**Kick-off: one tool for plugging tyres at the roadside**

Our breakdown crews ream punctures with one hand tool and force the plug in with another. It is slow and hard on the wrists. We want a handheld battery tool that reams a puncture in a tubeless tyre and sets a plug in it. We build our own field equipment and need 25 a year.

**The job**
- Nail holes up to 5 mm, where the tyre is 10 to 12 mm thick.
- The plug is the one we stock: brass tip 7.2 mm across and 5 mm long, rubber cord 6.1 x 50 mm. The tip must end up free inside the tyre, with at least 10 mm of cord outside to pull it tight by. Allow 200 N to push it.
- Reaming takes 0.3 N m at 350 rpm or more, at the nominal 10.8 V. Above 750 rpm the rubber smears.
- Users will lean on the reamer with 200 N and push its tip sideways with 50 N. They must be able to tell when it is through, and it may go no deeper than 25 mm.
- Changing from reaming to plugging takes no tools. The reamer runs only while the user asks for it, and never while a plug is being set.
- One charge covers 60 repairs with half a minute of reaming each. Depot chargers give 19 V through a 5.5 x 2.1 mm plug.

**Limits**
- It stows in a tray of 330 x 100 x 190 mm and weighs at most 1.1 kg with its battery.
- It meets rubber crumbs and road grit, but is kept out of the rain.
- Aim for €1,200 a tool, parts and labour.

Our workshop is a small machining and prototype shop. There is no money for moulds, and one fitter does all the assembly with hand tools.

## Design

**What the tyre and the plug dictate**

1. **Depths are measured from the tread.** Two 4 mm stand-off rods, each ending in a pad, rest on it and stop the tool. From there the plug tube's mouth stands 13.5 mm deep, or 12.9 mm once pressed back onto the spindle's face, past a 12 mm tyre. The reamer stands 18.5 mm deep; its last 5 mm is a cone, so its full diameter also reaches 13.5 mm. Set screws let the rods move for thinner tyres. The pads are aluminium, 18 mm across. Bare rods could both land in grooves, and in a new car tyre's, about 8 mm deep, the reamer would reach 18.5 + 8 = 26.5 mm, past the 25 mm allowed. The pads clear the tube's path by 15 − 9 − 3.6 = 2.4 mm.

2. **The reamer is 5.9 mm across.** It cleans a 5 mm hole and leaves the 6.1 mm cord a tight fit. A sprung nylon feeler touches the tread at 14.5 mm depth, when the point is through. The user then presses on until the rods stop the tool.

**Two tools, one working line**

3. **Reamer and tube share a sliding shuttle.** Fixed side by side, they would need the push rod beside the drive. The spindle gear has a radius of 19 mm and the rod 2.5 mm, so the rod's line would lie beyond the housing's inner wall at 19.6 mm. A turret would need a pivot and an index bolt of its own. The shuttle's pocket ends are its stops.

4. **The two lines lie 28 mm apart.** While the reamer works, the tube is drawn back 39 mm beside the housing. The housing is 22 mm to a side and the tube's rim 3.9 mm in radius, which leaves 2.1 mm between them.

5. **The reamer's quill is the bolt.** Latched, it stands in a recess round the spindle and locks the shuttle. With the tube pushed forward, clear of the housing, the user turns the quill's thumb stud 30° and draws it 4 mm forward, which frees the dogs. The shuttle then crosses, and the quill slides back into a holster and locks it again. Parked, the reamer's point is 0.5 mm behind the pads' faces.

6. **Nose block, yoke and shuttle are 6061 aluminium.** Steel would weigh 2.9 times as much, at the far end of the tool. The sliding pair is hard anodised against grit.

**Getting the push rod past the motor**

7. **The spindle is hollow and the motor hangs below the push rod's line.** In line behind the spindle, the motor would block the rod. Even a hollow-shafted one of the same 53 mm would stretch the tool from 292 to 345 mm, too long for the tray, as the rack's stroke fills the room behind the spindle.

8. **The gears have 14 and 46 teeth at module 0.8.** The motor gives 0.11 N m at 1,400 rpm on 10.8 V, too fast to use directly. Through 3.29:1 at 95% this becomes 0.34 N m at 426 rpm. A full pack at 12.6 V idles at 2,100 x 14 / 46 = 639 rpm.

9. **Bearings follow the loads.** The spindle runs in two 6801 bearings 52 mm apart. The rear one floats, so the front one passes the 200 N thrust to a shoulder in the shells, 200 / 50 mm² = 4 MPa. The reamer runs in two 688 bearings 10 mm apart, 48 mm behind its point. A side load of 50 N puts 50 x 58 / 10 = 290 N on the front one.

10. **Ten gaps in the spindle's head meet two pointed dogs on the reamer.** They engage wherever the spindle has stopped, so no brake is needed.

**Pushing 200 N by hand**

11. **A knob drives a rack.** A second gear motor would add about 135 g and another driver. A squeeze lever would need several strokes and a ratchet for 55 mm. The 20-tooth pinion has an 8 mm pitch radius, so 200 N takes 1.6 N m, or 80 N at the rim of the 40 mm knob. Full feed is 394°.

12. **The stroke is 55 mm.** The rod first travels 35 mm to reach the cord, then moves the plug 20 mm. The tip's shoulder ends 33.3 mm below the tread, leaving 50 − 33.3 = 16.7 mm of cord outside.

13. **A dowel in the rack's aluminium liner stops both ends of the stroke.** A knob forced with 3 N m puts 375 N on the dowel, which the liner's end spreads over the printed shells; the knob shaft's bushes take the same force back.

**Running only when the reamer is in line**

14. **A hold-to-run button and a reed switch are in series.** A magnet in the shuttle closes the reed switch only at the reaming end. A rocker switch isolates the motor, and the driver limits it to 4 A.

15. **Three 18650 cells fill the grip.** They give 10.8 V and 2.5 Ah. The foot holds the driver board and the charging socket.

16. **Leads run along the far wall and down the grip's free corner.** None of the four plugs fits another's socket. The grip's leads have 30 mm of slack, so the board comes out before it is unplugged.

**Twenty-five a year without moulds**

17. **The housing is a printed clamshell.** Even a €10,000 pair of moulds would add €400 to each tool in the first year. The frame is PA12, and the cover is smoked PETG, so the mechanism can be seen. Printing is not accurate enough for bearings, so those seats are milled and the knob bushes' seats reamed.

18. **All gears and the rack share one module**, so that one hob cuts every gear.

**How the pieces are made**

- Frame, foot, lid, knob and feeler: nylon powder printing. They need no draft.
- Cover: filament printing with its outer face on the bed, so ribs and seats need no support.
- Gears: turned and hobbed. The reamer drive's pair is also hardened and ground in the bore.
- Spindle, knob shaft, rods and their pads, reamer, tube, and quill with its stud and spacer: turned. The knob shaft, the rods, the reamer's journal and the spindle's front bearing seat are also ground. The reamer's dogs and flutes and the spindle's gaps and keyway are milled, and the reamer is hardened.
- Nose block, yoke, shuttle, liner and rack: milled.
- Motor plate: laser-cut 1.5 mm steel.
- Feeler's spring: coiled from 0.2 mm stainless wire.
- Driver board: etched and populated.
- Bought: motor, pack, bearings, bushes, circlips, key, wave spring, ball plunger, switches, magnet, charging socket, reamer cap, pins, seals, inserts and screws.

**How one fitter builds and services it**

1. Fit inserts, bush, reed switch, button and main switch to the frame, then lay in the motor with its plate and loose pinion.
2. Join rod, rack, liner and stop pin. Build the spindle and pass the rod into it.
3. Slide the motor pinion forward, lay in the spindle, slide the pinion into mesh and tighten its set screw.
4. Add feed pinion, shaft, pack and leads. Close the cover with eight screws and pin on the knob.
5. Build quill, shuttle and nose apart, bond the pads to the rods, slide the nose on and screw it down from above.
6. Fit foot, board and lid, and push the cap on the reamer.

Four lid screws give access to the board. The nose comes off without opening the housing.

**Check against the brief**

- Hole and tyre thickness: met; 5.9 mm reamer, full diameter to 13.5 mm.
- Plug free inside, cord outside: met at the end of the feed, with 16.7 mm outside. That the hole holds the cord while the tube is drawn off it is to be tested.
- 200 N push: missed for the wrists, and its strength is to be tested. Rod, teeth and tube carry it by calculation (the rod buckles at 1,570 N even with one end free; the teeth see 200 / (6 x 0.8 x 0.32) = 130 MPa and the tube's mouth 200 / 2.7 = 74 MPa, both below yield), but the printed shells are unproven, and turning the knob at 1.6 N m plus friction is firm work, for the very wrists this tool should spare. Before release the knob needs a folding crank handle that turns outside the hand on the grip, so that the arm does the work. The model doesn't have it: its reach, its hinge and how it folds to suit the tray are to be worked out, and the dowel's load anew.
- Reaming: met; 0.34 N m at 426 rpm against 0.3 at 350, and 639 rpm at most against 750.
- 200 N thrust: to be tested in the printed shells.
- 50 N side load: to be tested. The reamer's 3.8 mm core alone would see 50 x 42 / 5.4 = 390 MPa, well below the yield point of hardened O1. But that leaves out the grooves' sharp corners, where the load reverses with every turn: fatigue there must be worked out, and the corners rounded if it governs.
- Depth: met by calculation on tread with grooves up to 12 mm wide and the rods set as drawn; feeler at 14.5 mm, stop at 18.5 mm. A pad's flat face is 16.8 mm across, so over such a groove it still has (16.8 − 12) / 2 = 2.4 mm to rest on at either side. Wider grooves are not covered. No tool may go out until the widest groove on the crews' tyres has been measured and the pads have been tested on deep tread. Only the set screws keep the rods from sliding back, and more than 25 − 18.5 = 6.5 mm would break the limit: each rod needs a fixed collar ahead of the nose, which isn't in the model yet.
- Change without tools: met; tube, stud and shuttle are all moved by hand.
- Running only on demand, never while plugging: met by button and reed switch.
- Charge: met at nominal capacity; 2.5 Ah / 2.5 A is 60 minutes against 30.
- Charger: met; the board takes 18 to 24 V.
- Tray: to be checked with the crank handle; without it the capped tool fits, at 292 x 80 x 164 mm, or 296 mm long with the reamer drawn forward.
- Mass: to be weighed. My piece-by-piece estimate is 950 g with pads and cap, which leaves 1,100 − 950 = 150 g for the crank handle and the rods' collars.
- Grit: to be tested. An O-ring wipes the rod, but the housing is not sealed.
- One fitter with hand tools: to be tried on the first tool; bearing, bushes and pins are press fits, and the inserts are melted in.
- €1,200: not costed; parts and hours must be priced before release. Printed shells, shared tooth cutters and the hand feed serve it.

Trade-offs I accept: the tool must be lifted off the tyre between reaming and plugging, the tube's mouth has a land only 0.13 mm wide, and some printed shells may need a screw hole eased.

Bare, the reamer's teeth can cut a hand reaching into the tray. A push-on rubber cap covers them for carrying and stowing; the crews must take it off before reaming and put it back once the plug is set. It adds 2 mm, and even with the reamer drawn forward the tray has 330 − 296 = 34 mm of length to spare.

design.py (build123d, millimetres) builds the pieces and their assembly, and ends with product, the parts list, where each made piece names the folder of its shop programs. Part 1 of 2:

FILE: design.py
"""ReamPlug: a handheld tool that reams a puncture in a tubeless tyre and sets a plug in it.

A gear motor turns a hollow spindle, whose toothed head drives the reamer. Reamer and plug tube sit side by side in a
shuttle. The reamer runs in a quill that is worked like a rifle's bolt by a stud under the nose: latched, it couples
the reamer to the spindle and locks the shuttle; drawn forward, thumbed across and slid back into its holster, it
brings the tube into line and locks the shuttle there. The tube carries the plug through the tread, and the knob racks
a rod through the spindle that drives the plug's brass tip clear inside the tyre. As the tool comes away, the hole closes
on the cord and draws the rest of it out of the tube's wide bore; its tail stands out to seat the tip by.
Heights are measured from the tool axis, x from the rear face.
"""

import functools
import math

from build123d import *


# Housing: a black frame and a smoked, see-through cover that meet in the plane of the mechanism
AXIS_Z = 132  # tool axis above the sole
LENGTH = 217
HALF = 22
WALL = 2.4
EDGE = 0.6  # broken outer edges
TOP = 24
BEAM_BOTTOM = -16
FRONT_BOTTOM = -14.5
GRIP = 40
GRIP_BOTTOM = -112
CRADLE_X = (99, 175)
CRADLE_BOTTOM = -41
INSIDE = HALF - WALL
PLAY = 0.2  # beside printed faces
LEAD_IN, CHAMFER = 0.4, 0.3  # of printed and of machined fits
GLUE = 0.1  # play in a glued seat
CASE_SCREWS = [(5, 19), (92, 19), (146, 19), (35, -11), (92, -11), (35.2, -107), (170, -36), (187, -10)]  # x, z
BOSS_D = 8.4
HEAD_SEAT = 4  # case screw heads behind the parting
LIP = 1.1  # tongues that locate the cover
LIP_H = 1.5
LIPS = [
    ((WALL - LIP, WALL), (-100, -40)),
    ((GRIP - WALL, GRIP - WALL + LIP), (-100, -40)),
    ((14, 54), (TOP - WALL, TOP - WALL + LIP)),
    ((100, 138), (TOP - WALL, TOP - WALL + LIP)),
    ((120, 140), (CRADLE_BOTTOM + WALL - LIP, CRADLE_BOTTOM + WALL)),
    ((193, 203), (FRONT_BOTTOM + WALL - LIP, FRONT_BOTTOM + WALL)),
]

# Screws and inserts
M3, M3_CLEAR, M3_HEAD_ROOM = 3, 3.4, 6
M2, M4 = 2, 4
SUNK_HEAD = 6.72  # ISO 10642 M3
SUNK = 0.8  # the nose screws' heads below the top
SINK_D = SUNK_HEAD + 2 * SUNK
INSERT_D, INSERT_L = 4, 6

# Teeth of all gears and the rack
MODULE = 0.8
PRESSURE_ANGLE = 20
BACKLASH = 0.05  # taken off each tooth
MESH_GAP = 0.15  # added to each centre distance, as the shells are printed
PITCH = math.pi * MODULE

# Reamer drive
PINION_TEETH, GEAR_TEETH = 14, 46
SHIFT = 0.3  # plus on the pinion, minus on the gear
GEAR_X, GEAR_W = 160, 6
MOTOR_Z = -MODULE * (PINION_TEETH + GEAR_TEETH) / 2 - MESH_GAP
MOTOR_X = 156  # its front face
MOTOR_D, MOTOR_L = 26.5, 53
MOTOR_SHAFT_D, MOTOR_SHAFT_L = 4, 13
MOTOR_SHAFT_FLAT = 3.5
PINION_HUB_D, PINION_HUB_L = 8, 3.7  # it slips on, and a set screw bears on the flat
PINION_SCREW_Z, PINION_SCREW_L = -1.9, 2.5
PINION_SPIN = -3 * 180 / PINION_TEETH
MOTOR_HOLE = 19 / 2 * math.cos(math.radians(45))  # four M3 on a 19 mm circle
MOTOR_THREAD_L = 4
MOTOR_TAGS = (104.5, 108)  # x of the solder tags on the far side
MOTOR_TAG_Y = 16
SADDLES, SADDLE_TOP = (114, 146), -14  # ribs that clasp the can
PLATE_T = 1.5  # motor plate
PLATE_Y = (1.5, INSIDE - 0.3)
PLATE_Z = (CRADLE_BOTTOM + WALL + 0.3, -12)
PLATE_SLOT_Y = 15
MOTOR_VOLTS, MOTOR_RPM, IDLE_RPM, MOTOR_TORQUE, MOTOR_AMPS = 12, 1600, 2000, 0.11, 2.5
VOLTS, FUSE_AMPS, PEAK_AMPS = 10.8, 3, 4
MESH_EFFICIENCY = 0.95

BEARING = (12, 21, 5)  # 6801: bore, outside, width
REAR_BEARING_X, FRONT_BEARING_X = 154, 206
REAR_RIB_X, REAR_RIB_BOTTOM = 152, -8
FLOAT = 0.4  # behind the rear bearing, so that the front one takes the thrust
REAR_SEAT_X = (REAR_BEARING_X - FLOAT, REAR_BEARING_X + BEARING[2])  # both seats are milled to size
FRONT_SEAT_X = (FRONT_BEARING_X, FRONT_BEARING_X + BEARING[2] + PLAY)
BREECH_X = FRONT_BEARING_X - WALL  # the solid front end of the shells
SPINDLE_D = BEARING[0]
SPINDLE_SHANK_D, SPINDLE_SEAT_D = SPINDLE_D - 0.03, SPINDLE_D + 0.01  # the front seat is m5
SETBACK = 0.4  # of its face behind the housing's
SPINDLE_L = LENGTH - SETBACK - REAR_BEARING_X
SPINDLE_BORE = 5.5
SHOULDER_D, SHOULDER_L = 14, 2  # against the front bearing's inner ring
SPINDLE_HEAD_D = 15
HEAD_ROOM_D = SPINDLE_HEAD_D + 1.6
DOG_GAPS, DOG_GAP_W, DOG_GAP_R, DOG_GAP_DEEP = 10, 2.5, 6, 3.3  # a dog clutch in the head's rim
DOG_ROOF = 0.9  # the dogs of both halves are pointed, so that they engage at any angle
CLIP_12 = dict(groove=11.5, slot=1.1, thick=1, lug=3.3, back=1.8, hole=1.7, wide=3.4, gap=3.3)  # DIN 471
SPINDLE_GROOVES = (GEAR_X + GEAR_W - REAR_BEARING_X, FRONT_BEARING_X - CLIP_12["slot"] - REAR_BEARING_X)
KEY_B, KEY_L, KEY_IN_SHAFT, KEY_IN_HUB = 2, 6, 1.2, 1  # DIN 6885 A
HUB_KEYWAY_W = KEY_B + 0.05  # D10: the gear slides over the key
KEY_X = GEAR_X + GEAR_W / 2 - 0.5
HUB_D, HUB_L = 14.8, GEAR_X - REAR_BEARING_X - BEARING[2]
ROD_BUSH_D, ROD_BUSH_L = 7, 5  # wrapped bush
ROD_SEAL, GLAND_L = (4.8, 1.2), 1.6  # O-ring ahead of it, which wipes off crumbs

# Plug feed
RACK_X, RACK_TEETH = 4, 37
RACK_L = RACK_TEETH * PITCH
RACK_W = 6
RACK_Z = (-3.5, 5)
RACK_PITCH_Z = RACK_Z[1] - MODULE
SCRIBE_X, SCRIBE_DEEP = 1.5, 0.2  # the line across its near flank
FEED = 55
ROD_D = 5
ROD_RUN_D = ROD_D - 0.03
ROD_X = RACK_X + RACK_L
ROD_L = 97
ROD_THREAD_L, ROD_RELIEF = 6, (2.3, 1.5)  # M3 into the rack
RACK_THREAD_L, RACK_DRILL_L = 7.5, 10
FEED_TEETH, FEED_W = 20, 7  # the pinion behind the knob
FEED_HUB_D, FEED_HUB_L = 11, 6
FEED_R = MODULE * FEED_TEETH / 2
KNOB_X = RACK_X + 24.5 * PITCH
KNOB_Z = RACK_PITCH_Z + FEED_R + MESH_GAP
KNOB_TURN = math.degrees(FEED / FEED_R)
KNOB_D, KNOB_RIM, KNOB_FACE = 40, 3, -34.5
KNOB_T = 12  # with the fluted grip behind the rim
KNOB_GRIP_D, FLUTES, FLUTE_D = (39.5, 34.5), 8, 8  # a cone, from the rim to its base
FLUTE_R, FLUTE_BLEND = 20.5, 1.5
POINTER_W, POINTER_R, MARK_DEEP = 3, (3, 19), 1.5
KNOB_EYE_D = 3
SHAFT_D = 6
SHAFT_RUN_D = SHAFT_D - 0.03
SHAFT_Y = (KNOB_FACE + KNOB_RIM, 15.5)
SHAFT_FLAT, SHAFT_FLAT_L = 5.5, 9.5
HUB_PIN_D, KNOB_PIN_D = 2, 2.5
HUB_PIN_Y, KNOB_PIN_Y = -(FEED_W + FEED_HUB_L) / 2, -27
HUB_PIN_L, KNOB_PIN_L = 10, 20
BUSH_D, BUSH_L, BUSH_FLANGE_D, BUSH_FLANGE_T = 10, 10, 14, 2  # sintered, 6 x 10 x 10
WAVE_D, WAVE_BORE, WAVE_GAP, WAVE_FREE = 10, 7, 2, 4  # the wave spring, fitted and free
NEAR_BUSH_Y = -FEED_W / 2 - FEED_HUB_L - BUSH_FLANGE_T
FAR_BUSH_Y = FEED_W / 2 + WAVE_GAP + BUSH_FLANGE_T
BUSH_BOSS_D, BUSH_SEAT_D, BUSH_WEB_W = 16, BUSH_D - 0.05, 8
LINER_X, LINER_W, LINER_Z = (53, 83), 19, (-7, 3)
LINER_PLAY = 0.08
LINER_BED_X = (LINER_X[0] - 4, LINER_X[1] + 4)
STOP_PIN_D, STOP_PIN_L, STOP_PIN_Z = 3, 8, -0.5  # in the liner's far wall; the ends of the rack's groove meet it
STOP_SEAT_D, STOP_GROOVE_W, STOP_GROOVE_DEEP = STOP_PIN_D - 0.02, 3.3, 1.8
STOP_GROOVE_X, STOP_GROOVE_L = KNOB_X - RACK_X - FEED / 2, FEED + STOP_PIN_D

# Nose
NOSE_X = (LENGTH, 234)
NOSE_HALF = 40
NOSE_BOTTOM = -15
FLANGE_X, FLANGE_Z = 204, 20  # the top plate reaches back over the yoke
POCKET_Z, POCKET_X, POCKET_R = (-12, 12), 231, 3.5
WINDOW_W = 9  # for the tube
YOKE_X, YOKE_HALF, YOKE_Z = (178, 215), 33, (12, FLANGE_Z)
YOKE_WEB_Z, YOKE_GAP = 15, HALF + 0.3  # its underside between the shells
YOKE_BED_X, YOKE_RELIEF = FLANGE_X, 0.3  # it lies on the shells from here on
YOKE_SCREWS = [(x, y) for x in (190, 198.5) for y in (-12, 12)]
FLANGE_SCREW_X = 209.5
FLANGE_SCREWS = [(FLANGE_SCREW_X, y) for y in (-6, 6)]  # into the yoke
BREECH_SCREWS = [(FLANGE_SCREW_X, y) for y in (-16, 16)]  # through the yoke into the shells
STAND_D, STAND_L, STAND_Y, STAND_Z = 4, 86, 29, 15
STAND_RUN_D, STAND_CLEAR_D = STAND_D - 0.03, STAND_D + 0.2
STAND_X = YOKE_X[0] - 0.3
STAND_SCREW_X, STAND_SCREW_L = 226, 6
PAD_D, PAD_T, PAD_FLOOR = 18, 8, 2  # on the rods' ends, to bridge grooves up to 12 wide

SHUTTLE = 28  # travel, and the distance from reamer to tube
OVERRUN = 0.3  # at the reaming end, where the quill centres the shuttle
SLIDE_PLAY = 0.08  # before hard anodising; the faces are greased
SHUTTLE_X = (LENGTH + 0.25, POCKET_X - SLIDE_PLAY)
SHUTTLE_Y = (-36, 10.5)
SHUTTLE_Z = (POCKET_Z[0] + SLIDE_PLAY, POCKET_Z[1] - SLIDE_PLAY)
POCKET_Y = (SHUTTLE_Y[0] - OVERRUN, SHUTTLE_Y[1] + SHUTTLE)
MAGNET_D, MAGNET_L, MAGNET_AT = 3, 2, (7.5, 9)  # closes the reed switch while the reamer is in line
REED_D, REED_L, REED_AT = 2.7, 10, (5.5, 11.7)
REED_X = LENGTH - 0.3

SMALL_BEARING = (8, 16, 5)  # 688
SPACER_D, SPACER_BORE, SPACER_L = 10, 8.1, 5  # between their inner rings
BEARINGS_L = 2 * SMALL_BEARING[2] + SPACER_L
CLIP_8 = dict(groove=7.6, slot=0.9, thick=0.8, lug=3.2, back=1.5, hole=1.2, wide=2.4, gap=1.8)  # DIN 471
END_PLAY = 0.1  # the reaming thrust closes it, and the head bears on the spindle
REAMER_X = LENGTH - SETBACK + END_PLAY  # the back of its head
REAMER_L = 67.5  # from there to the tip
DOG_W, DOG_L, DOG_POINT, DOG_INSIDE_D = 1.5, 3, 0.7, 11  # two dogs on its head
REAMER_HEAD_D, REAMER_HEAD_L = 14.4, 1.4
REAMER_SHOULDER_D, REAMER_JOURNAL_Z = 9.8, 7
REAMER_JOURNAL_D = SMALL_BEARING[0] - 0.01
REAMER_GROOVE_Z = REAMER_JOURNAL_Z + BEARINGS_L
REAMER_NECK = REAMER_GROOVE_Z + CLIP_8["slot"] + 0.7
REAMER_D, REAMER_ROOT_D = 5.9, 4.9
REAMER_TIP_D, REAMER_TIP_L = 2, 5
RIB_START, RIB_PITCH, RIB_GAP, RIBS = 25, 1.25, 0.6, 30
CHIP_FLUTE_W, CHIP_FLUTE_FLOOR = 1.5, 1.9  # two flutes turn the ribs into teeth
GASH_L, GASH_FLOOR = 4, 0.5  # they run deeper through the point, so that it cuts
CAP_D, CAP_BORE, CAP_FLOOR = 9, REAMER_D + 0.2, 2  # the rubber cap over the teeth
CAP_GRIP_D, CAP_GRIP_L = REAMER_D - 0.1, 4
CAP_L = REAMER_L - RIB_START + CAP_FLOOR

QUILL_D, QUILL_EDGE = 18, 0.5
QUILL_RUN_D = QUILL_D - 0.05
QUILL_X = REAMER_X - DOG_L  # its collar stands in a recess of the breech
QUILL_L = DOG_L + REAMER_GROOVE_Z
COLLAR_BORE, COLLAR_L, WEB_BORE = SPINDLE_HEAD_D + 0.6, DOG_L + REAMER_HEAD_L + 0.4, 10.5
SEAT_D = SMALL_BEARING[1] + 0.02  # the outer rings are bonded in
RECESS_D, RECESS_X, RECESS_RAMP = QUILL_D + 0.2, QUILL_X - 0.4, 0.6  # the ramp also lifts the tube out as it crosses
QUILL_WINDOW_W = QUILL_D + 0.4
LATCH, DECLUTCH, RETRACT = 30, 4, 19  # the quill's turn, its stroke forward, and back to where the reamer is off the tread
STUD_X = 221  # thumb stud under the nose
STUD_D, STUD_NECK_L, STUD_HEAD_D, STUD_HEAD_L = 4.8, 7.5, 7, 7.5
PEG_D, PEG_L = 4, 3.5  # pressed into the quill
PEG_PRESS_D = PEG_D + 0.02
GATE_W = STUD_D + 0.2  # the stud's slot in the shuttle, with a notch that latches it
GATE_X, NOTCH_X = STUD_X + STUD_D / 2 + DECLUTCH, STUD_X + STUD_D / 2 + 0.3
GATE_WAYS = [(0, GATE_X), (LATCH / 2, NOTCH_X), (LATCH, NOTCH_X)]  # degrees to the near side, and the floor's x
LEDGE_X = GATE_X + 0.3  # the shuttle's lower guide begins here
HOLSTER_D, HOLSTER_BORE, HOLSTER_SLOT_W = 23, QUILL_D + 0.6, STUD_D + 0.8  # on the far side
HOLSTER_X = QUILL_X - RETRACT
DETENT_L, DETENT_BALL, DETENT_STROKE = 9, 2.5, 0.8  # ball plunger M4 x 9: it holds the quill latched, or parked
DETENT_Y, DETENT_WAY_D = -QUILL_D / 2 - 0.1, 4.5
DETENT_WAY_Y = DETENT_Y - DETENT_L - 1
DIMPLE_D, DIMPLE_DEEP = 2, 1

TUBE_D, TUBE_BORE, TUBE_L = 7.2, 6.4, 62
TUBE_RUN_D = TUBE_D - 0.04
TUBE_RIM_D, TUBE_RIM_L, TUBE_MOUTH = 7.8, 1, 0.05
TUBE_LEAD, TUBE_LEAD_ANGLE, TUBE_BLEND = 0.2, 15, 2  # rounded lead-in for the O-ring (ISO 3601-2); it starts inside the fitted ring's bore
TUBE_END_D = TUBE_RUN_D - 2 * TUBE_LEAD
TUBE_LEAD_Z = TUBE_L - TUBE_LEAD / math.tan(math.radians(TUBE_LEAD_ANGLE))
TUBE_TRAVEL = 39
TUBE_X = SHUTTLE_X[0] - TUBE_TRAVEL
RIM_SEAT_D = 8.2
TUBE_RING, RING_GROOVE_D, RING_GROOVE_W, RING_X = (7, 1), 8.8, 1.5, 227  # friction ring
TIP_L, TIP_NOSE_D, TIP_CONE_L = 5, 5, 1.4  # the plug's brass tip
SKIRT_L, SKIRT_BORE = 2.5, 5.3  # crimped on the cord
CORD_D, CORD_L = 6.1, 50  # loose in the tube
BEAD_D, BEAD_L = TUBE_BORE + 0.1, 2  # only this swelling behind the tip grips

ARC_WIRE, ARC_R, ARC_X = 1.4, 17, 269
ARC_SWEEP = 128  # from straight below the reamer up the near side
ARC_STEM = Vector(0, 0, -ARC_R).rotate(Axis.X, -ARC_SWEEP)
ARC_STEM_D, ARC_TRAVEL = 2.6, 4.4  # it slides back against a spring until the rods stand on the tread
FORK_X, FORK_W, PRONG_T, CROTCH_X = (222.4, 236), 5.3, 1, 231.5  # its barbed root
BARB, BARB_L = 0.6, 1.6
CHAMBER_X, CHAMBER_W, CHAMBER_R = (FORK_X[0] - ARC_TRAVEL, FORK_X[0] + BARB_L), 9, 1.2  # in the shuttle's top
GUIDE_W, GUIDE_Z = FORK_W + 2 * PLAY, 9
ARC_SLOT_Y = (ARC_STEM.Y - CHAMBER_W / 2, ARC_STEM.Y + CHAMBER_W / 2 + SHUTTLE)  # in the nose's front wall
ARC_SLOT_Z, ARC_SLOT_R = (7, POCKET_Z[1]), 1.6
SPRING_D, SPRING_WIRE, SPRING_COILS, SPRING_FREE = 2.5, 0.2, 16, 16
SPRING_L = CROTCH_X - CHAMBER_X[0]

# Grip and foot
CELL_D = 18.7  # an 18650 under the pack's sleeve
CELLS = [(12, 0), (28, -9.25), (28, 9.25)]
PACK_Z = (-102.6, -34.6)
BUTTON_Y, BUTTON_Z, BUTTON_D = 11, -25.5, 12  # flush in the grip's front
BUTTON_DEPTH, BUTTON_TAB_L, BUTTON_TAB, BUTTON_TRAVEL = 18, 5, 2.5, 1.5
BUTTON_NUT, NUT_SEAT = (14, 3), 2  # across its flats and thick; behind the head as sold
SWITCH_X, SWITCH_Z = 24, 13.5  # main switch under the thumb, on the far side
SWITCH_RIM, SWITCH_HOLE, SWITCH_DEPTH, SWITCH_TILT = (21, 15, 2), (19.2, 13), 12.5, 10
SWITCH_TABS, SWITCH_TAB_W, SWITCH_TAB_L = (0, 7), 4.8, 7.5
FOOT_L, FOOT_H = 51, 20
FOOT_X = GRIP / 2  # its middle
FOOT_SCREWS = [(9, 4.4), (26, 4.4)]  # their bosses carry the pack
LEAD_WAY = ((3, 30.5), (8.8, INSIDE))  # through the grip's sole and the foot's top
LID_T, LID_STEP = 2, 1.2
BOARD_L, BOARD_W, BOARD_T, BOARD_Z = 45, 38, 1.6, 4.4
BOARD_HOLE = 3.2
LID_SCREWS = [(-18.5, -15), (-18.5, 3.5), (18.5, -15), (18.5, 15)]  # from the foot's middle
JACK_Z, JACK_D, JACK_FLAT = 12, 8, 7.4  # panel socket for a 5.5 x 2.1 charging plug; its flat keeps it from turning
JACK_DEPTH, JACK_TAB_L, JACK_TAB, JACK_NUT = 13, 4.5, 2, (10, 2)
SPANNER_ROOM_D, SPANNER_ROOM_L = 13.6, 8
SOCKETS = dict(  # their pins from the foot's middle; no plug fits another's socket
    pack=[(2.5 + 3 * k, 14.5) for k in range(3)],  # Micro-Fit 1 x 3
    power=[(-5.5 - 3 * k, 10.9 + 3 * row) for row in range(2) for k in range(2)],  # Micro-Fit 2 x 2
    controls=[(-15.5, 16.4 - 2 * k) for k in range(4)],  # JST PH
    charger=[(9 + 2 * k, -15) for k in range(2)],  # JST PH
)
LANES = dict(reed=(4, 5.2), motor=(7, 8.8), switch=(10.6, 12.4), button=(14, 15.2))  # x of the leads in the grip's free corner
LEAD_Y, LEAD_NOTCH_Z = 17.7, (-7, LINER_Z[1])  # the leads run along the far wall
EYES_X, EYE_Z = (GEAR_X - 1.5, GEAR_X + GEAR_W + 1.8), -10  # two eyes keep the reed switch's leads off the gear
EYE_L, EYE_DEEP, EYE_H, EYE_WALL = 1.5, 1.4, 2.8, 1.2
POWER_LEAD, SIGNAL_LEAD = 1.6, 1

CUT = Mode.SUBTRACT
UP = (Align.CENTER, Align.CENTER, Align.MIN)


def block(x, y, z, mode=Mode.ADD):
    """A box between two values of x, y and z."""
    with Locations((min(x), min(y), min(z))):
        Box(max(x) - min(x), max(y) - min(y), max(z) - min(z), align=(Align.MIN,) * 3, mode=mode)


def barrel(d, start, end, mode=Mode.ADD):
    """A cylinder from one point to another."""
    way = Vector(end) - Vector(start)
    with Locations(Plane(start, z_dir=way)):
        Cylinder(d / 2, way.length, align=UP, mode=mode)


def countersink(d, mouth, way, to_d=0):
    """A cone of 90 degrees, d across at the mouth of a hole that runs that way."""
    with Locations(Plane(mouth, z_dir=way)):
        Cone(d / 2, to_d / 2, (d - to_d) / 2, align=UP, mode=CUT)


def bore(d, mouth, end, lead_in=LEAD_IN):
    """A hole with a chamfered mouth."""
    barrel(d, mouth, end, CUT)
    countersink(d + 2 * lead_in, mouth, Vector(end) - Vector(mouth), d)


def half_seat(d, x, z=0):
    """The far half of a round seat between two values of x, with a lead-in along both lips."""
    barrel(d, (x[0], 0, z), (x[1], 0, z), CUT)
    with BuildSketch(Plane.YZ.offset(x[0])) as lips:
        upper = [(0, d / 2 + LEAD_IN), (2 * LEAD_IN, d / 2 - LEAD_IN)]
        Polygon(*[(y, z - up) for y, up in upper], *[(y, z + up) for y, up in upper[::-1]], align=None)
    extrude(lips.sketch, x[1] - x[0], dir=(1, 0, 0), mode=CUT)


def flared_pocket(x, y, z):
    """A pocket that opens to the near side, with a lead-in round its mouth."""
    block(x, y, z, CUT)
    with BuildSketch(Plane((sum(x) / 2, y[0], sum(z) / 2), x_dir=(1, 0, 0), z_dir=(0, 1, 0))) as mouth:
        Rectangle(x[1] - x[0] + 2 * LEAD_IN, z[1] - z[0] + 2 * LEAD_IN)
    extrude(mouth.sketch, LEAD_IN, taper=45, mode=CUT)


def half_section(points):
    """The sketch of a turned piece, from (diameter, z) corners."""
    with BuildSketch(Plane.XZ) as section:
        Polygon(*[(d / 2, z) for d, z in points], align=None)
    return section.sketch


def sleeve(outside, inside, start, end, edge):
    """The corners of a ring with its four edges chamfered."""
    return [
        (inside + 2 * edge, start), (outside - 2 * edge, start), (outside, start + edge), (outside, end - edge),
        (outside - 2 * edge, end), (inside + 2 * edge, end), (inside, end - edge), (inside, start + edge),
    ]


def tip_diameter(teeth, shift=0):
    return MODULE * (teeth + 2 + 2 * shift)


def gear_outline(teeth, shift=0):
    """The sketch of an involute spur gear with a tooth on +x."""
    pressure = math.radians(PRESSURE_ANGLE)
    pitch_r, tip_r = MODULE * teeth / 2, tip_diameter(teeth, shift) / 2
    base_r, root_r = pitch_r * math.cos(pressure), tip_r - 2.25 * MODULE
    thickness = PITCH / 2 + 2 * shift * MODULE * math.tan(pressure) - BACKLASH
    low_r = max(base_r, root_r)

    def half_angle(r):
        roll = math.acos(min(1, base_r / r))
        return thickness / (2 * pitch_r) + math.tan(pressure) - pressure - math.tan(roll) + roll

    def polar(r, angle):
        return r * math.cos(angle), r * math.sin(angle)

    radii = [low_r + (tip_r - low_r) * (k / 4) ** 1.5 for k in range(5)]
    step, foot = 2 * math.pi / teeth, half_angle(low_r)
    with BuildSketch() as outline:
        with BuildLine():
            for middle in (k * step for k in range(teeth)):
                for side in (-1, 1):
                    Spline(*[polar(r, middle + side * half_angle(r)) for r in radii])
                    if low_r > root_r:
                        Line(polar(root_r, middle + side * foot), polar(low_r, middle + side * foot))
                ThreePointArc(*[polar(tip_r, middle + side * half_angle(tip_r)) for side in (-1, 0, 1)])
                ThreePointArc(*[polar(root_r, middle + angle) for angle in (foot, step / 2, step - foot)])
        make_face()
    return outline.sketch


def housing_outline(inset):
    """The side view of beam, motor cradle and grip."""
    with BuildSketch(Plane.XZ) as side:
        Polygon(
            (0, GRIP_BOTTOM), (GRIP, GRIP_BOTTOM), (GRIP, BEAM_BOTTOM), (CRADLE_X[0], BEAM_BOTTOM),
            (CRADLE_X[0], CRADLE_BOTTOM), (CRADLE_X[1], CRADLE_BOTTOM), (CRADLE_X[1], FRONT_BOTTOM),
            (LENGTH, FRONT_BOTTOM), (LENGTH, TOP), (0, TOP), align=None,
        )
        if inset:
            offset(amount=-inset, kind=Kind.INTERSECTION)
    return side.sketch


@functools.cache
def half_shell():
    """What frame and cover have in common, on the far side of the parting."""
    deep, through = (0, INSIDE), (0, HALF)
    with BuildPart() as shell:
        extrude(housing_outline(0), HALF, dir=(0, 1, 0))
        chamfer(shell.faces().sort_by(Axis.Y)[-1].edges(), EDGE)
        extrude(housing_outline(WALL), INSIDE, dir=(0, 1, 0), mode=CUT)
        for x, z in CASE_SCREWS:
            barrel(BOSS_D, (x, 0, z), (x, INSIDE, z))

        # The liner's bed
        block(LINER_BED_X, deep, (BEAM_BOTTOM + WALL, LINER_Z[1]))
        flared_pocket((LINER_X[0] - PLAY, LINER_X[1] + PLAY), (0, LINER_W / 2 + PLAY), LINER_Z)
        block(LINER_BED_X, (0, RACK_W / 2 + 0.6), (RACK_Z[0] - 0.6, LINER_Z[1]), CUT)

        # The rear bearing's rib
        block((REAR_RIB_X, REAR_SEAT_X[1]), deep, (REAR_RIB_BOTTOM, TOP - WALL))
        barrel(SPINDLE_HEAD_D + 0.6, (REAR_RIB_X, 0, 0), (REAR_SEAT_X[1], 0, 0), CUT)
        half_seat(BEARING[1], REAR_SEAT_X)

        # Saddles for the motor
        for x in SADDLES:
            block((x - WALL / 2, x + WALL / 2), deep, (CRADLE_BOTTOM + WALL, SADDLE_TOP))
        half_seat(MOTOR_D + 0.1, (MOTOR_X - MOTOR_L, MOTOR_X), MOTOR_Z)

        # The breech: the front bearing between two shoulders, the quill's recess, and the face that the shuttle slides on
        block((BREECH_X, LENGTH), deep, (FRONT_BOTTOM + WALL, YOKE_WEB_Z))
        barrel(SPINDLE_D + 1.2, (CRADLE_X[1], 0, 0), (BREECH_X, 0, 0), CUT)
        barrel(BEARING[1] - 2, (BREECH_X, 0, 0), (FRONT_BEARING_X, 0, 0), CUT)
        half_seat(BEARING[1], FRONT_SEAT_X)
        barrel(HEAD_ROOM_D, (FRONT_BEARING_X, 0, 0), (LENGTH, 0, 0), CUT)
        bore(RECESS_D, (LENGTH, 0, 0), (RECESS_X, 0, 0), RECESS_RAMP)

        # The slot that the yoke slides into: it is screwed down on the breech, and to a tongue above it
        slot_end = YOKE_X[0] - 2 * PLAY
        block((slot_end - WALL, FLANGE_X), deep, (YOKE_WEB_Z, TOP - WALL))
        block((slot_end, LENGTH), through, (YOKE_WEB_Z, FLANGE_Z), CUT)
        block((slot_end, YOKE_BED_X), through, (YOKE_WEB_Z - YOKE_RELIEF, YOKE_WEB_Z), CUT)
        block((FLANGE_X - PLAY, LENGTH), through, (FLANGE_Z, TOP), CUT)
        with BuildSketch(Plane.XZ):
            with Locations((FLANGE_X - PLAY, FLANGE_Z)):
                RegularPolygon(2 * LEAD_IN, 4)
        extrude(amount=HALF, dir=(0, 1, 0), mode=CUT)
        for x, y in YOKE_SCREWS:
            if y > 0:
                bore(M3_CLEAR, (x, y, TOP), (x, y, FLANGE_Z), (SINK_D - M3_CLEAR) / 2)
        for (x, y), depth in ((BREECH_SCREWS[1], INSERT_L + 2.5), (FLANGE_SCREWS[1], 0.7)):
            barrel(INSERT_D, (x, y, YOKE_WEB_Z), (x, y, YOKE_WEB_Z - depth), CUT)

        # Ribs beside, under and over the battery pack
        x, y = CELLS[2]
        block((x - 1, x + 1), (y + CELL_D / 2 + 0.1, INSIDE), PACK_Z)
        block((GRIP / 2 - 1, GRIP / 2 + 1), deep, (GRIP_BOTTOM + WALL, PACK_Z[0]))
        block((WALL, CELLS[0][0]), deep, (PACK_Z[1] + PLAY, PACK_Z[1] + PLAY + WALL))
    return shell.part


def make_frame():
    with BuildPart() as frame:
        add(half_shell())
        for x, z in LIPS:
            block(x, (-LIP_H, 0), z)

        # The knob shaft's far bush
        barrel(BUSH_BOSS_D, (KNOB_X, FAR_BUSH_Y, KNOB_Z), (KNOB_X, INSIDE, KNOB_Z))
        block((KNOB_X - BUSH_WEB_W / 2, KNOB_X + BUSH_WEB_W / 2), (FAR_BUSH_Y, INSIDE), (KNOB_Z, TOP - WALL))
        bore(BUSH_SEAT_D, (KNOB_X, FAR_BUSH_Y, KNOB_Z), (KNOB_X, SHAFT_Y[1] + 2, KNOB_Z))

        # The motor plate's slot
        block((MOTOR_X - 2.1, MOTOR_X + PLATE_T + 1.9), (PLATE_SLOT_Y, INSIDE), (CRADLE_BOTTOM + WALL, PLATE_Z[1]))
        flared_pocket((MOTOR_X - PLAY, MOTOR_X + PLATE_T + PLAY), (PLATE_SLOT_Y, INSIDE), (CRADLE_BOTTOM + WALL, PLATE_Z[1]))

        # The quill's holster, slotted below for the thumb stud
        barrel(HOLSTER_D, (HOLSTER_X - WALL, SHUTTLE, 0), (LENGTH, SHUTTLE, 0))
        bore(HOLSTER_BORE, (LENGTH, SHUTTLE, 0), (HOLSTER_X, SHUTTLE, 0))
        block((STUD_X - RETRACT - HOLSTER_SLOT_W / 2, LENGTH), (SHUTTLE - HOLSTER_SLOT_W / 2, SHUTTLE + HOLSTER_SLOT_W / 2), (-HOLSTER_D, 0), CUT)

        # Holes for main switch, reed switch and button
        with Locations((SWITCH_X, HALF, SWITCH_Z)):
            Box(SWITCH_HOLE[0] + PLAY, 2 * WALL, SWITCH_HOLE[1], mode=CUT)
        barrel(REED_D + PLAY, (BREECH_X, *REED_AT), (LENGTH, *REED_AT), CUT)
        barrel(BUTTON_D + PLAY, (GRIP - WALL, BUTTON_Y, BUTTON_Z), (GRIP, BUTTON_Y, BUTTON_Z), CUT)

        # Inserts for the foot
        for x, y in FOOT_SCREWS:
            barrel(BOSS_D, (x, y, GRIP_BOTTOM + WALL), (x, y, PACK_Z[0]))
            barrel(INSERT_D, (x, y, GRIP_BOTTOM), (x, y, GRIP_BOTTOM + INSERT_L + 1.5), CUT)

        # Ways for the leads along the far wall
        block(*LEAD_WAY, (GRIP_BOTTOM, PACK_Z[0]), CUT)
        block((WALL, CELLS[0][0]), (LEAD_WAY[1][0], INSIDE), (PACK_Z[1] + PLAY, PACK_Z[1] + PLAY + WALL), CUT)
        block(LINER_BED_X, (LEAD_Y - 2, INSIDE), LEAD_NOTCH_Z, CUT)
        for x in EYES_X:
            for wall, mode in ((EYE_WALL, Mode.ADD), (0, CUT)):
                block((x - EYE_L / 2, x + EYE_L / 2), (INSIDE - EYE_DEEP - wall, INSIDE), (EYE_Z - EYE_H / 2 - wall, EYE_Z + EYE_H / 2 + wall), mode)

        for x, z in CASE_SCREWS:
            barrel(M3_CLEAR, (x, 0, z), (x, HALF, z), CUT)
            bore(M3_HEAD_ROOM, (x, HALF, z), (x, HEAD_SEAT, z), CHAMFER)
    return frame.part


def make_cover():
    with BuildPart() as cover:
        add(half_shell().mirror(Plane.XZ))
        for x, z in LIPS:
            block((x[0] - PLAY, x[1] + PLAY), (-LIP_H - PLAY, 0), (z[0] - PLAY, z[1] + PLAY), CUT)

        # The knob shaft's near bush
        barrel(BUSH_BOSS_D, (KNOB_X, NEAR_BUSH_Y, KNOB_Z), (KNOB_X, -INSIDE, KNOB_Z))
        block((KNOB_X - BUSH_WEB_W / 2, KNOB_X + BUSH_WEB_W / 2), (-INSIDE, NEAR_BUSH_Y), (KNOB_Z, TOP - WALL))
        bore(BUSH_SEAT_D, (KNOB_X, NEAR_BUSH_Y, KNOB_Z), (KNOB_X, -INSIDE - 0.4, KNOB_Z))
        barrel(SHAFT_D + 1, (KNOB_X, -HALF, KNOB_Z), (KNOB_X, -INSIDE, KNOB_Z), CUT)

        for x, z in CASE_SCREWS:
            barrel(INSERT_D, (x, 0, z), (x, -INSERT_L - 2, z), CUT)
    return cover.part


def make_foot():
    """A box, open below, round the driver board. Its origin is the middle of its sole."""
    ceiling, board_top = FOOT_H - WALL, BOARD_Z + BOARD_T
    with BuildPart() as foot:
        Box(FOOT_L, 2 * HALF, FOOT_H, align=UP)
        Box(FOOT_L - 2 * WALL, 2 * INSIDE, ceiling, align=UP, mode=CUT)
        Box(FOOT_L - 2 * LID_STEP, 2 * (HALF - LID_STEP), LID_T + PLAY, align=UP, mode=CUT)
        for x, y in LID_SCREWS:
            barrel(BOSS_D - 0.8, (x, y, board_top), (x, y, ceiling))
            barrel(INSERT_D, (x, y, board_top), (x, y, board_top + INSERT_L + 2), CUT)
        for x, y in FOOT_SCREWS:
            barrel(M3_CLEAR, (x - FOOT_X, y, ceiling), (x - FOOT_X, y, FOOT_H), CUT)
        block([x - FOOT_X for x in LEAD_WAY[0]], LEAD_WAY[1], (ceiling, FOOT_H), CUT)

        # The charging socket's hole with its flat, and room under the ceiling to turn the nut
        inside = FOOT_L / 2 - WALL
        with BuildSketch(Plane.YZ.offset(inside)):
            with Locations((0, JACK_Z)):
                Circle((JACK_D + PLAY) / 2)
            with Locations((0, JACK_Z + JACK_FLAT + PLAY / 2)):
                Rectangle(JACK_D, JACK_D, mode=CUT)
        extrude(amount=WALL, mode=CUT)
        barrel(SPANNER_ROOM_D, (inside - SPANNER_ROOM_L, 0, JACK_Z), (inside, 0, JACK_Z), CUT)
    return foot.part


def make_foot_lid():
    with BuildPart() as lid:
        Box(FOOT_L - 2 * (LID_STEP + PLAY), 2 * (HALF - LID_STEP - PLAY), LID_T, align=UP)
        chamfer(lid.edges().group_by(Axis.Z)[-1], LEAD_IN)
        for x, y in LID_SCREWS:
            barrel(BOSS_D - 0.8, (x, y, LID_T), (x, y, BOARD_Z))
            bore(M3_CLEAR, (x, y, 0), (x, y, BOARD_Z), (SUNK_HEAD - M3_CLEAR) / 2 + PLAY)
    return lid.part


def make_driver_board():
    with BuildPart() as board:
        with BuildSketch():
            Rectangle(BOARD_L, BOARD_W)
            with Locations(*LID_SCREWS):
                Circle(BOARD_HOLE / 2, mode=CUT)
        extrude(amount=BOARD_T)
    return board.part


def make_knob():
    """Its face lies on z = 0 and its pointer on +x."""
    pin_z = KNOB_PIN_Y - KNOB_FACE
    with BuildPart() as knob:
        Cylinder(KNOB_D / 2, KNOB_RIM, align=UP)
        chamfer(knob.edges().group_by(Axis.Z)[0], LEAD_IN)
        for z, d in zip((KNOB_RIM, KNOB_T), KNOB_GRIP_D):
            with BuildSketch(Plane.XY.offset(z)) as grip:
                Circle(d / 2)
                with PolarLocations(FLUTE_R * d / KNOB_GRIP_D[0], FLUTES):
                    Circle(FLUTE_D / 2, mode=CUT)
                fillet(grip.vertices(), FLUTE_BLEND)
        loft(ruled=True)
        with BuildSketch(Plane.XY.offset(KNOB_RIM)):
            Circle((SHAFT_D + PLAY) / 2)
            with Locations((SHAFT_FLAT + PLAY / 2, 0)):
                Rectangle(SHAFT_D, SHAFT_D + 1, mode=CUT)
        extrude(amount=KNOB_T, mode=CUT)
        countersink(SHAFT_D + 1, (0, 0, KNOB_T), (0, 0, -1), 4)
        barrel(KNOB_PIN_D, (-KNOB_D / 2, 0, pin_z), (KNOB_D / 2, 0, pin_z), CUT)
        for side in (-1, 1):
            barrel(KNOB_PIN_D + 1, (side * KNOB_PIN_L / 2, 0, pin_z), (side * KNOB_D / 2, 0, pin_z), CUT)
        block(POINTER_R, (-POINTER_W / 2, POINTER_W / 2), (0, MARK_DEEP), CUT)
        Cylinder(KNOB_EYE_D / 2, MARK_DEEP, align=UP, mode=CUT)
    return knob.part


SHAFT_L = SHAFT_Y[1] - SHAFT_Y[0]
SHAFT_PINS = [(KNOB_PIN_D, KNOB_PIN_Y - SHAFT_Y[0]), (HUB_PIN_D, HUB_PIN_Y - SHAFT_Y[0])]


def make_knob_shaft():
    with BuildPart() as shaft:
        Cylinder(SHAFT_RUN_D / 2, SHAFT_L, align=UP)
        chamfer(shaft.edges().filter_by(GeomType.CIRCLE), LEAD_IN)
        block((SHAFT_FLAT - SHAFT_D / 2, SHAFT_D), (-SHAFT_D, SHAFT_D), (0, SHAFT_FLAT_L), CUT)
        for d, z in SHAFT_PINS:
            barrel(d, (-SHAFT_D, 0, z), (SHAFT_D, 0, z), CUT)
    return shaft.part


def make_feed_pinion():
    """Teeth from z = 0 up, the hub below."""
    with BuildPart() as pinion:
        extrude(gear_outline(FEED_TEETH).rotate(Axis.Z, 180 / FEED_TEETH), FEED_W, dir=(0, 0, 1))
        barrel(FEED_HUB_D, (0, 0, -FEED_HUB_L), (0, 0, 0))
        chamfer(pinion.edges().group_by(Axis.Z)[0], CHAMFER)
        bore(SHAFT_D, (0, 0, -FEED_HUB_L), (0, 0, FEED_W), CHAMFER)
        countersink(SHAFT_D + 2 * CHAMFER, (0, 0, FEED_W), (0, 0, -1), SHAFT_D)
        barrel(HUB_PIN_D, (-FEED_HUB_D, 0, -FEED_HUB_L / 2), (FEED_HUB_D, 0, -FEED_HUB_L / 2), CUT)
    return pinion.part


def make_rack():
    """Along x from its rear end; the rod's axis is z = 0."""
    slope, half_gap = math.tan(math.radians(PRESSURE_ANGLE)), PITCH / 4 + BACKLASH / 2
    floor, mouth = half_gap - 1.25 * MODULE * slope, half_gap + MODULE * slope
    with BuildPart() as rack:
        block((0, RACK_L), (-RACK_W / 2, RACK_W / 2), RACK_Z)
        with BuildSketch(Plane.XZ):
            with Locations(*[(k * PITCH, RACK_PITCH_Z) for k in range(RACK_TEETH + 1)]):
                Polygon((-floor, -1.25 * MODULE), (floor, -1.25 * MODULE), (mouth, MODULE), (-mouth, MODULE), align=None)
        extrude(amount=RACK_W, both=True, mode=CUT)
        with BuildSketch(Plane.XZ.offset(-RACK_W / 2)):
            with Locations((STOP_GROOVE_X, STOP_PIN_Z)):
                SlotOverall(STOP_GROOVE_L, STOP_GROOVE_W)
        extrude(amount=STOP_GROOVE_DEEP, mode=CUT)
        with BuildSketch(Plane.XY.offset(RACK_Z[0])):
            with Locations((SCRIBE_X, -RACK_W / 2)):
                RegularPolygon(SCRIBE_DEEP, 4)
        extrude(amount=RACK_Z[1] - RACK_Z[0], mode=CUT)
        barrel(M3, (RACK_L, 0, 0), (RACK_L - RACK_THREAD_L, 0, 0), CUT)
        barrel(M3 - 0.5, (RACK_L, 0, 0), (RACK_L - RACK_DRILL_L, 0, 0), CUT)
    return rack.part


def make_rack_liner():
    """A channel along x from its rear end; the rod's axis is z = 0."""
    along, half = (0, LINER_X[1] - LINER_X[0]), RACK_W / 2 + LINER_PLAY
    with BuildPart() as liner:
        block(along, (-LINER_W / 2, LINER_W / 2), LINER_Z)
        block(along, (-half, half), (RACK_Z[0] - LINER_PLAY, LINER_Z[1]), CUT)
        bore(STOP_SEAT_D, (KNOB_X - LINER_X[0], LINER_W / 2, STOP_PIN_Z), (KNOB_X - LINER_X[0], 0, STOP_PIN_Z), CHAMFER)
    return liner.part


def stud_corners(d, length, relief):
    """A threaded end under a shoulder at z = 0, from its tip up."""
    return [(relief[0], -length), (d, (d - relief[0]) / 2 - length), (d, -relief[1]), (relief[0], -relief[1]), (relief[0], 0)]


def make_push_rod():
    with BuildPart() as rod:
        revolve(half_section([
            (0, -ROD_THREAD_L), *stud_corners(M3, ROD_THREAD_L, ROD_RELIEF),
            (ROD_RUN_D, 0), (ROD_RUN_D, ROD_L - LEAD_IN), (ROD_RUN_D - 2 * LEAD_IN, ROD_L), (0, ROD_L),
        ]), Axis.Z)
    return rod.part


# The spindle's outside from its rear end, without the circlip grooves
SPINDLE_SHOULDER = FRONT_BEARING_X + BEARING[2] - REAR_BEARING_X
SPINDLE_OUTSIDE = [
    (SPINDLE_SHANK_D - 0.6, 0), (SPINDLE_SHANK_D, 0.3), (SPINDLE_SHANK_D, SPINDLE_GROOVES[1]),
    (SPINDLE_SEAT_D, SPINDLE_GROOVES[1] + CLIP_12["slot"]), (SPINDLE_SEAT_D, SPINDLE_SHOULDER),
    (SHOULDER_D, SPINDLE_SHOULDER), (SHOULDER_D, SPINDLE_SHOULDER + SHOULDER_L), (SPINDLE_HEAD_D, SPINDLE_SHOULDER + SHOULDER_L),
    (SPINDLE_HEAD_D, SPINDLE_L - 0.3), (SPINDLE_HEAD_D - 0.6, SPINDLE_L),
]
KEY_Z = KEY_X - REAR_BEARING_X


def make_spindle():
    rim_run = SPINDLE_HEAD_D - 2 * DOG_GAP_R
    with BuildPart() as dog_gap:
        with BuildSketch():
            SlotCenterToCenter(rim_run, DOG_GAP_W)
        extrude(amount=-DOG_GAP_DEEP)
        with BuildSketch():
            SlotCenterToCenter(rim_run, DOG_GAP_W + 2 * DOG_ROOF)
        extrude(amount=-DOG_ROOF, taper=45)
    with BuildPart() as spindle:
        revolve(half_section([(SPINDLE_BORE, 0), *SPINDLE_OUTSIDE, (SPINDLE_BORE, SPINDLE_L)]), Axis.Z)
        for z in SPINDLE_GROOVES:
            with BuildSketch(Plane.XY.offset(z)):
                Circle(SPINDLE_HEAD_D / 2)
                Circle(CLIP_12["groove"] / 2, mode=CUT)
            extrude(amount=CLIP_12["slot"], mode=CUT)
        bore(ROD_BUSH_D, (0, 0, 0), (0, 0, ROD_BUSH_L + GLAND_L), CHAMFER)
        with BuildSketch(Plane.YZ.offset(SPINDLE_D / 2 - KEY_IN_SHAFT)):
            with Locations((0, KEY_Z)):
                SlotOverall(KEY_L, KEY_B, rotation=90)
        extrude(amount=KEY_B, mode=CUT)
        with Locations((0, 0, SPINDLE_L)):
            with PolarLocations(SPINDLE_HEAD_D / 2, DOG_GAPS, 90):
                add(dog_gap.part, mode=CUT)
    return spindle.part


def make_spindle_gear():
    """Teeth from z = 0 up, a short hub below, the keyway on +x."""
    with BuildPart() as gear:
        extrude(gear_outline(GEAR_TEETH, -SHIFT), GEAR_W, dir=(0, 0, 1))
        barrel(HUB_D, (0, 0, -HUB_L), (0, 0, 0))
        bore(SPINDLE_D, (0, 0, -HUB_L), (0, 0, GEAR_W), CHAMFER)
        block((0, SPINDLE_D / 2 + KEY_IN_HUB), (-HUB_KEYWAY_W / 2, HUB_KEYWAY_W / 2), (-HUB_L, GEAR_W), CUT)
    return gear.part


def make_motor_pinion():
    """Teeth from z = 0 up, the hub below, its set screw on +x."""
    with BuildPart() as pinion:
        extrude(gear_outline(PINION_TEETH, SHIFT), GEAR_W, dir=(0, 0, 1))
        barrel(PINION_HUB_D, (0, 0, -PINION_HUB_L), (0, 0, 0))
        bore(MOTOR_SHAFT_D, (0, 0, -PINION_HUB_L), (0, 0, GEAR_W), CHAMFER)
        barrel(M2, (0, 0, PINION_SCREW_Z), (PINION_HUB_D, 0, PINION_SCREW_Z), CUT)
    return pinion.part


# The motor plate in its flat, about the motor's axis: x down, y to the far side
PLATE_FLAT = ((MOTOR_Z - PLATE_Z[1], MOTOR_Z - PLATE_Z[0]), PLATE_Y)
PLATE_R, PLATE_NOTCH_R = 1, PINION_HUB_D / 2 + 0.6


def make_motor_plate():
    (top, bottom), (near, far) = PLATE_FLAT
    with BuildPart() as plate:
        with BuildSketch():
            with Locations(((top + bottom) / 2, (near + far) / 2)):
                RectangleRounded(bottom - top, far - near, PLATE_R)
            Circle(PLATE_NOTCH_R, mode=CUT)
            with Locations((-MOTOR_HOLE, MOTOR_HOLE), (MOTOR_HOLE, MOTOR_HOLE)):
                Circle(M3_CLEAR / 2, mode=CUT)
        extrude(amount=PLATE_T)
    return plate.part

def make_yoke():
    """A plate through the housing, with a lug on each side for a stand-off rod. It is drawn about the tool axis."""
    with BuildPart() as yoke:
        block(YOKE_X, (-YOKE_HALF, YOKE_HALF), YOKE_Z)
        block(YOKE_X, (-YOKE_GAP, YOKE_GAP), (YOKE_Z[0], YOKE_WEB_Z), CUT)
        for y in (-STAND_Y, STAND_Y):
            bore(STAND_CLEAR_D, (YOKE_X[1], y, STAND_Z), (YOKE_X[0], y, STAND_Z), CHAMFER)
        for x, y in YOKE_SCREWS + FLANGE_SCREWS:
            barrel(M3, (x, y, YOKE_WEB_Z), (x, y, YOKE_Z[1]), CUT)
        for x, y in BREECH_SCREWS:
            barrel(M3_CLEAR, (x, y, YOKE_WEB_Z), (x, y, YOKE_Z[1]), CUT)
    return yoke.part


def make_nose_block():
    """The shuttle's guide. It is drawn about the tool axis."""
    across = (-NOSE_HALF, NOSE_HALF)
    with BuildPart() as nose:
        block(NOSE_X, across, (NOSE_BOTTOM, TOP))
        block((FLANGE_X, NOSE_X[0]), across, (FLANGE_Z, TOP))

        # The shuttle's pocket, open below as far as the ledge
        with BuildSketch(Plane.YZ.offset(NOSE_X[0])):
            with Locations((sum(POCKET_Y) / 2, 0)):
                RectangleRounded(POCKET_Y[1] - POCKET_Y[0], POCKET_Z[1] - POCKET_Z[0], POCKET_R)
        extrude(amount=POCKET_X - NOSE_X[0], mode=CUT)
        block((NOSE_X[0], LEDGE_X), POCKET_Y, (NOSE_BOTTOM, 0), CUT)

        # The window in the front wall: narrow for the tube, wide for the quill, and a slot for the depth arc
        with BuildSketch(Plane.YZ.offset(POCKET_X)):
            with Locations((-SHUTTLE / 2, 0)):
                SlotCenterToCenter(SHUTTLE, WINDOW_W)
            with Locations((SHUTTLE / 2, 0)):
                SlotCenterToCenter(SHUTTLE + 2 * OVERRUN, QUILL_WINDOW_W)
            with Locations((sum(ARC_SLOT_Y) / 2, (ARC_SLOT_Z[0] + ARC_SLOT_Z[1]) / 2)):
                RectangleRounded(ARC_SLOT_Y[1] - ARC_SLOT_Y[0], ARC_SLOT_Z[1] - ARC_SLOT_Z[0], ARC_SLOT_R)
        extrude(amount=NOSE_X[1] - POCKET_X, mode=CUT)

        # The rods' holes and set screws, and the flange's screws
        for y in (-STAND_Y, STAND_Y):
            bore(STAND_D, (NOSE_X[1], y, STAND_Z), (NOSE_X[0], y, STAND_Z), CHAMFER)
            barrel(M4, (STAND_SCREW_X, y, STAND_Z + 0.5), (STAND_SCREW_X, y, TOP), CUT)
        for x, y in FLANGE_SCREWS + BREECH_SCREWS:
            bore(M3_CLEAR, (x, y, TOP), (x, y, FLANGE_Z), (SINK_D - M3_CLEAR) / 2)
    return nose.part


def make_shuttle():
    """Drawn about the reamer's axis; the tube lies on the near side."""
    rear, front, top = *SHUTTLE_X, SHUTTLE_Z[1]
    with BuildPart() as shuttle:
        with BuildSketch(Plane.YZ.offset(rear)):
            with Locations((sum(SHUTTLE_Y) / 2, sum(SHUTTLE_Z) / 2)):
                RectangleRounded(SHUTTLE_Y[1] - SHUTTLE_Y[0], top - SHUTTLE_Z[0], POCKET_R)
        extrude(amount=front - rear)
        chamfer(shuttle.faces().sort_by(Axis.X)[-1].edges(), CHAMFER)
        barrel(MAGNET_D + GLUE, (rear, *MAGNET_AT), (rear + MAGNET_L + GLUE, *MAGNET_AT), CUT)

        # The quill's bore, the gate for its thumb stud, and the detent, which goes in from the near end
        bore(QUILL_D, (rear, 0, 0), (front, 0, 0), CHAMFER)
        for angle, floor in GATE_WAYS:
            with BuildSketch(Plane.YZ.offset(rear)):
                Rectangle(GATE_W, QUILL_D, -angle, align=(Align.CENTER, Align.MAX))
            extrude(amount=floor - rear, mode=CUT)
        barrel(M4, (STUD_X, DETENT_WAY_Y, 0), (STUD_X, 0, 0), CUT)
        barrel(DETENT_WAY_D, (STUD_X, SHUTTLE_Y[0], 0), (STUD_X, DETENT_WAY_Y, 0), CUT)

        # The tube's bore
        barrel(TUBE_D, (rear, -SHUTTLE, 0), (front, -SHUTTLE, 0), CUT)
        barrel(RIM_SEAT_D, (rear, -SHUTTLE, 0), (rear + TUBE_RIM_L, -SHUTTLE, 0), CUT)
        barrel(RING_GROOVE_D, (RING_X - RING_GROOVE_W / 2, -SHUTTLE, 0), (RING_X + RING_GROOVE_W / 2, -SHUTTLE, 0), CUT)

        # The depth arc's guide, and the chamber that its barbs catch in
        with BuildSketch(Plane.XY.offset(GUIDE_Z)):
            with Locations((sum(CHAMBER_X) / 2, ARC_STEM.Y)):
                RectangleRounded(CHAMBER_X[1] - CHAMBER_X[0], CHAMBER_W, CHAMBER_R)
                Rectangle(front - rear, GUIDE_W, align=(Align.MIN, Align.CENTER))
        extrude(amount=top - GUIDE_Z, mode=CUT)
    return shuttle.part


# The quill from its rear end: outside, collar, web and bearings' seat
QUILL_OUTSIDE = [(QUILL_RUN_D - 2 * QUILL_EDGE, 0), (QUILL_RUN_D, QUILL_EDGE), (QUILL_RUN_D, QUILL_L - QUILL_EDGE), (QUILL_RUN_D - 2 * QUILL_EDGE, QUILL_L)]
QUILL_SEAT = [(SEAT_D + 0.4, QUILL_L), (SEAT_D, QUILL_L - 0.2), (SEAT_D, QUILL_L - BEARINGS_L)]
QUILL_RELIEF_D, QUILL_RELIEF_L = 14.5, 0.3  # only the outer ring touches the web
STUD_Z = STUD_X - QUILL_X
DIMPLE_WAY = Vector(1, 0, 0).rotate(Axis.Z, LATCH - 90)


def make_quill():
    """Its thumb stud goes in on +x."""
    web_end, level = QUILL_L - BEARINGS_L, Vector(0, 0, STUD_Z)
    with BuildPart() as quill:
        revolve(half_section([
            *QUILL_OUTSIDE, *QUILL_SEAT, (QUILL_RELIEF_D, web_end), (QUILL_RELIEF_D, web_end - QUILL_RELIEF_L),
            (WEB_BORE, web_end - QUILL_RELIEF_L), (WEB_BORE, COLLAR_L), (COLLAR_BORE, COLLAR_L), (COLLAR_BORE, 0),
        ]), Axis.Z)
        barrel(PEG_D, level, (QUILL_D, 0, STUD_Z), CUT)
        barrel(DIMPLE_D, level + DIMPLE_WAY * (QUILL_RUN_D / 2 - DIMPLE_DEEP), level + DIMPLE_WAY * QUILL_D, CUT)
    return quill.part


# The thumb stud from its peg up; its shoulder is z = 0
STUD_CROWN = STUD_NECK_L + STUD_HEAD_L
STUD_OUTSIDE = [
    (PEG_PRESS_D - 2 * CHAMFER, -PEG_L), (PEG_PRESS_D, CHAMFER - PEG_L), (PEG_PRESS_D, 0), (STUD_D, 0), (STUD_D, STUD_NECK_L),
    (STUD_HEAD_D - 2 * EDGE, STUD_NECK_L), (STUD_HEAD_D, STUD_NECK_L + EDGE), (STUD_HEAD_D, STUD_CROWN - EDGE), (STUD_HEAD_D - 2 * EDGE, STUD_CROWN),
]


def make_thumb_stud():
    with BuildPart() as stud:
        revolve(half_section([(0, -PEG_L), *STUD_OUTSIDE, (0, STUD_CROWN)]), Axis.Z)
    return stud.part


def make_bearing_spacer():
    with BuildPart() as spacer:
        Cylinder(SPACER_D / 2, SPACER_L, align=UP)
        Cylinder(SPACER_BORE / 2, SPACER_L, align=UP, mode=CUT)
    return spacer.part


def make_stand_off_rod():
    with BuildPart() as rod:
        Cylinder(STAND_RUN_D / 2, STAND_L, align=UP)
        chamfer(rod.edges().filter_by(GeomType.CIRCLE), CHAMFER)
    return rod.part


def make_tread_pad():
    """Its back lies on z = 0; the rod ends on the floor of its bore."""
    with BuildPart() as pad:
        Cylinder(PAD_D / 2, PAD_T, align=UP)
        chamfer(pad.edges().filter_by(GeomType.CIRCLE), EDGE)
        bore(STAND_D, (0, 0, 0), (0, 0, PAD_T - PAD_FLOOR), CHAMFER)
    return pad.part


# The reamer's outside from its dogs, without grooves; the back of its head is z = 0
REAMER_OUTSIDE = [
    (REAMER_HEAD_D, -DOG_L), (REAMER_HEAD_D, REAMER_HEAD_L), (REAMER_SHOULDER_D, REAMER_HEAD_L), (REAMER_SHOULDER_D, REAMER_JOURNAL_Z),
    (REAMER_JOURNAL_D, REAMER_JOURNAL_Z), (REAMER_JOURNAL_D, REAMER_NECK), (REAMER_D, REAMER_NECK + 1),
    (REAMER_D, REAMER_L - REAMER_TIP_L), (REAMER_TIP_D, REAMER_L),
]
CHIP_FLUTES = [(RIB_START + CHIP_FLUTE_W, CHIP_FLUTE_FLOOR), (REAMER_L - GASH_L, GASH_FLOOR)]  # from where to the tip, and the floor


def make_reamer():
    with BuildPart() as reamer:
        with BuildSketch(Plane.XZ):
            Polygon((0, 0), *[(d / 2, z) for d, z in [(DOG_INSIDE_D, 0), (DOG_INSIDE_D, -DOG_L), *REAMER_OUTSIDE]], (0, REAMER_L), align=None)
            with Locations(*[(REAMER_ROOT_D / 2, RIB_START + k * RIB_PITCH) for k in range(RIBS)]):
                Rectangle(1, RIB_GAP, align=(Align.MIN, Align.MIN), mode=CUT)
            with Locations((CLIP_8["groove"] / 2, REAMER_GROOVE_Z)):
                Rectangle(1, CLIP_8["slot"], align=(Align.MIN, Align.MIN), mode=CUT)
        revolve(axis=Axis.Z)
        beside_dog = [(DOG_W / 2, 0), (DOG_W / 2, DOG_POINT - DOG_L), (DOG_W / 2 - DOG_POINT, -DOG_L), (REAMER_HEAD_D, -DOG_L), (REAMER_HEAD_D, 0)]
        for side in (-1, 1):
            with BuildSketch(Plane.XZ):
                Polygon(*[(side * x, z) for x, z in beside_dog], align=None)
            extrude(amount=REAMER_HEAD_D, both=True, mode=CUT)
            for start, floor in CHIP_FLUTES:
                with BuildSketch(Plane.YZ.offset(side * floor)):
                    with Locations((side * CHIP_FLUTE_W / 2, (start + REAMER_L) / 2)):
                        SlotCenterToCenter(REAMER_L - start, CHIP_FLUTE_W, rotation=90)
                extrude(amount=side * REAMER_D, mode=CUT)
    return reamer.part


def make_plug_tube():
    with BuildPart() as tube:
        with BuildSketch(Plane.XZ) as wall:
            Polygon(*[(d / 2, z) for d, z in [
                (TUBE_BORE + 2 * CHAMFER, 0), (TUBE_RIM_D, 0), (TUBE_RIM_D, TUBE_RIM_L), (TUBE_RUN_D, TUBE_RIM_L),
                (TUBE_RUN_D, TUBE_LEAD_Z), (TUBE_END_D, TUBE_L),
                (TUBE_BORE + 2 * TUBE_MOUTH, TUBE_L), (TUBE_BORE, TUBE_L - TUBE_MOUTH), (TUBE_BORE, CHAMFER),
            ]], align=None)
            fillet(wall.vertices().sort_by_distance((TUBE_RUN_D / 2, TUBE_LEAD_Z, 0))[0], TUBE_BLEND)
        revolve(axis=Axis.Z)
    return tube.part
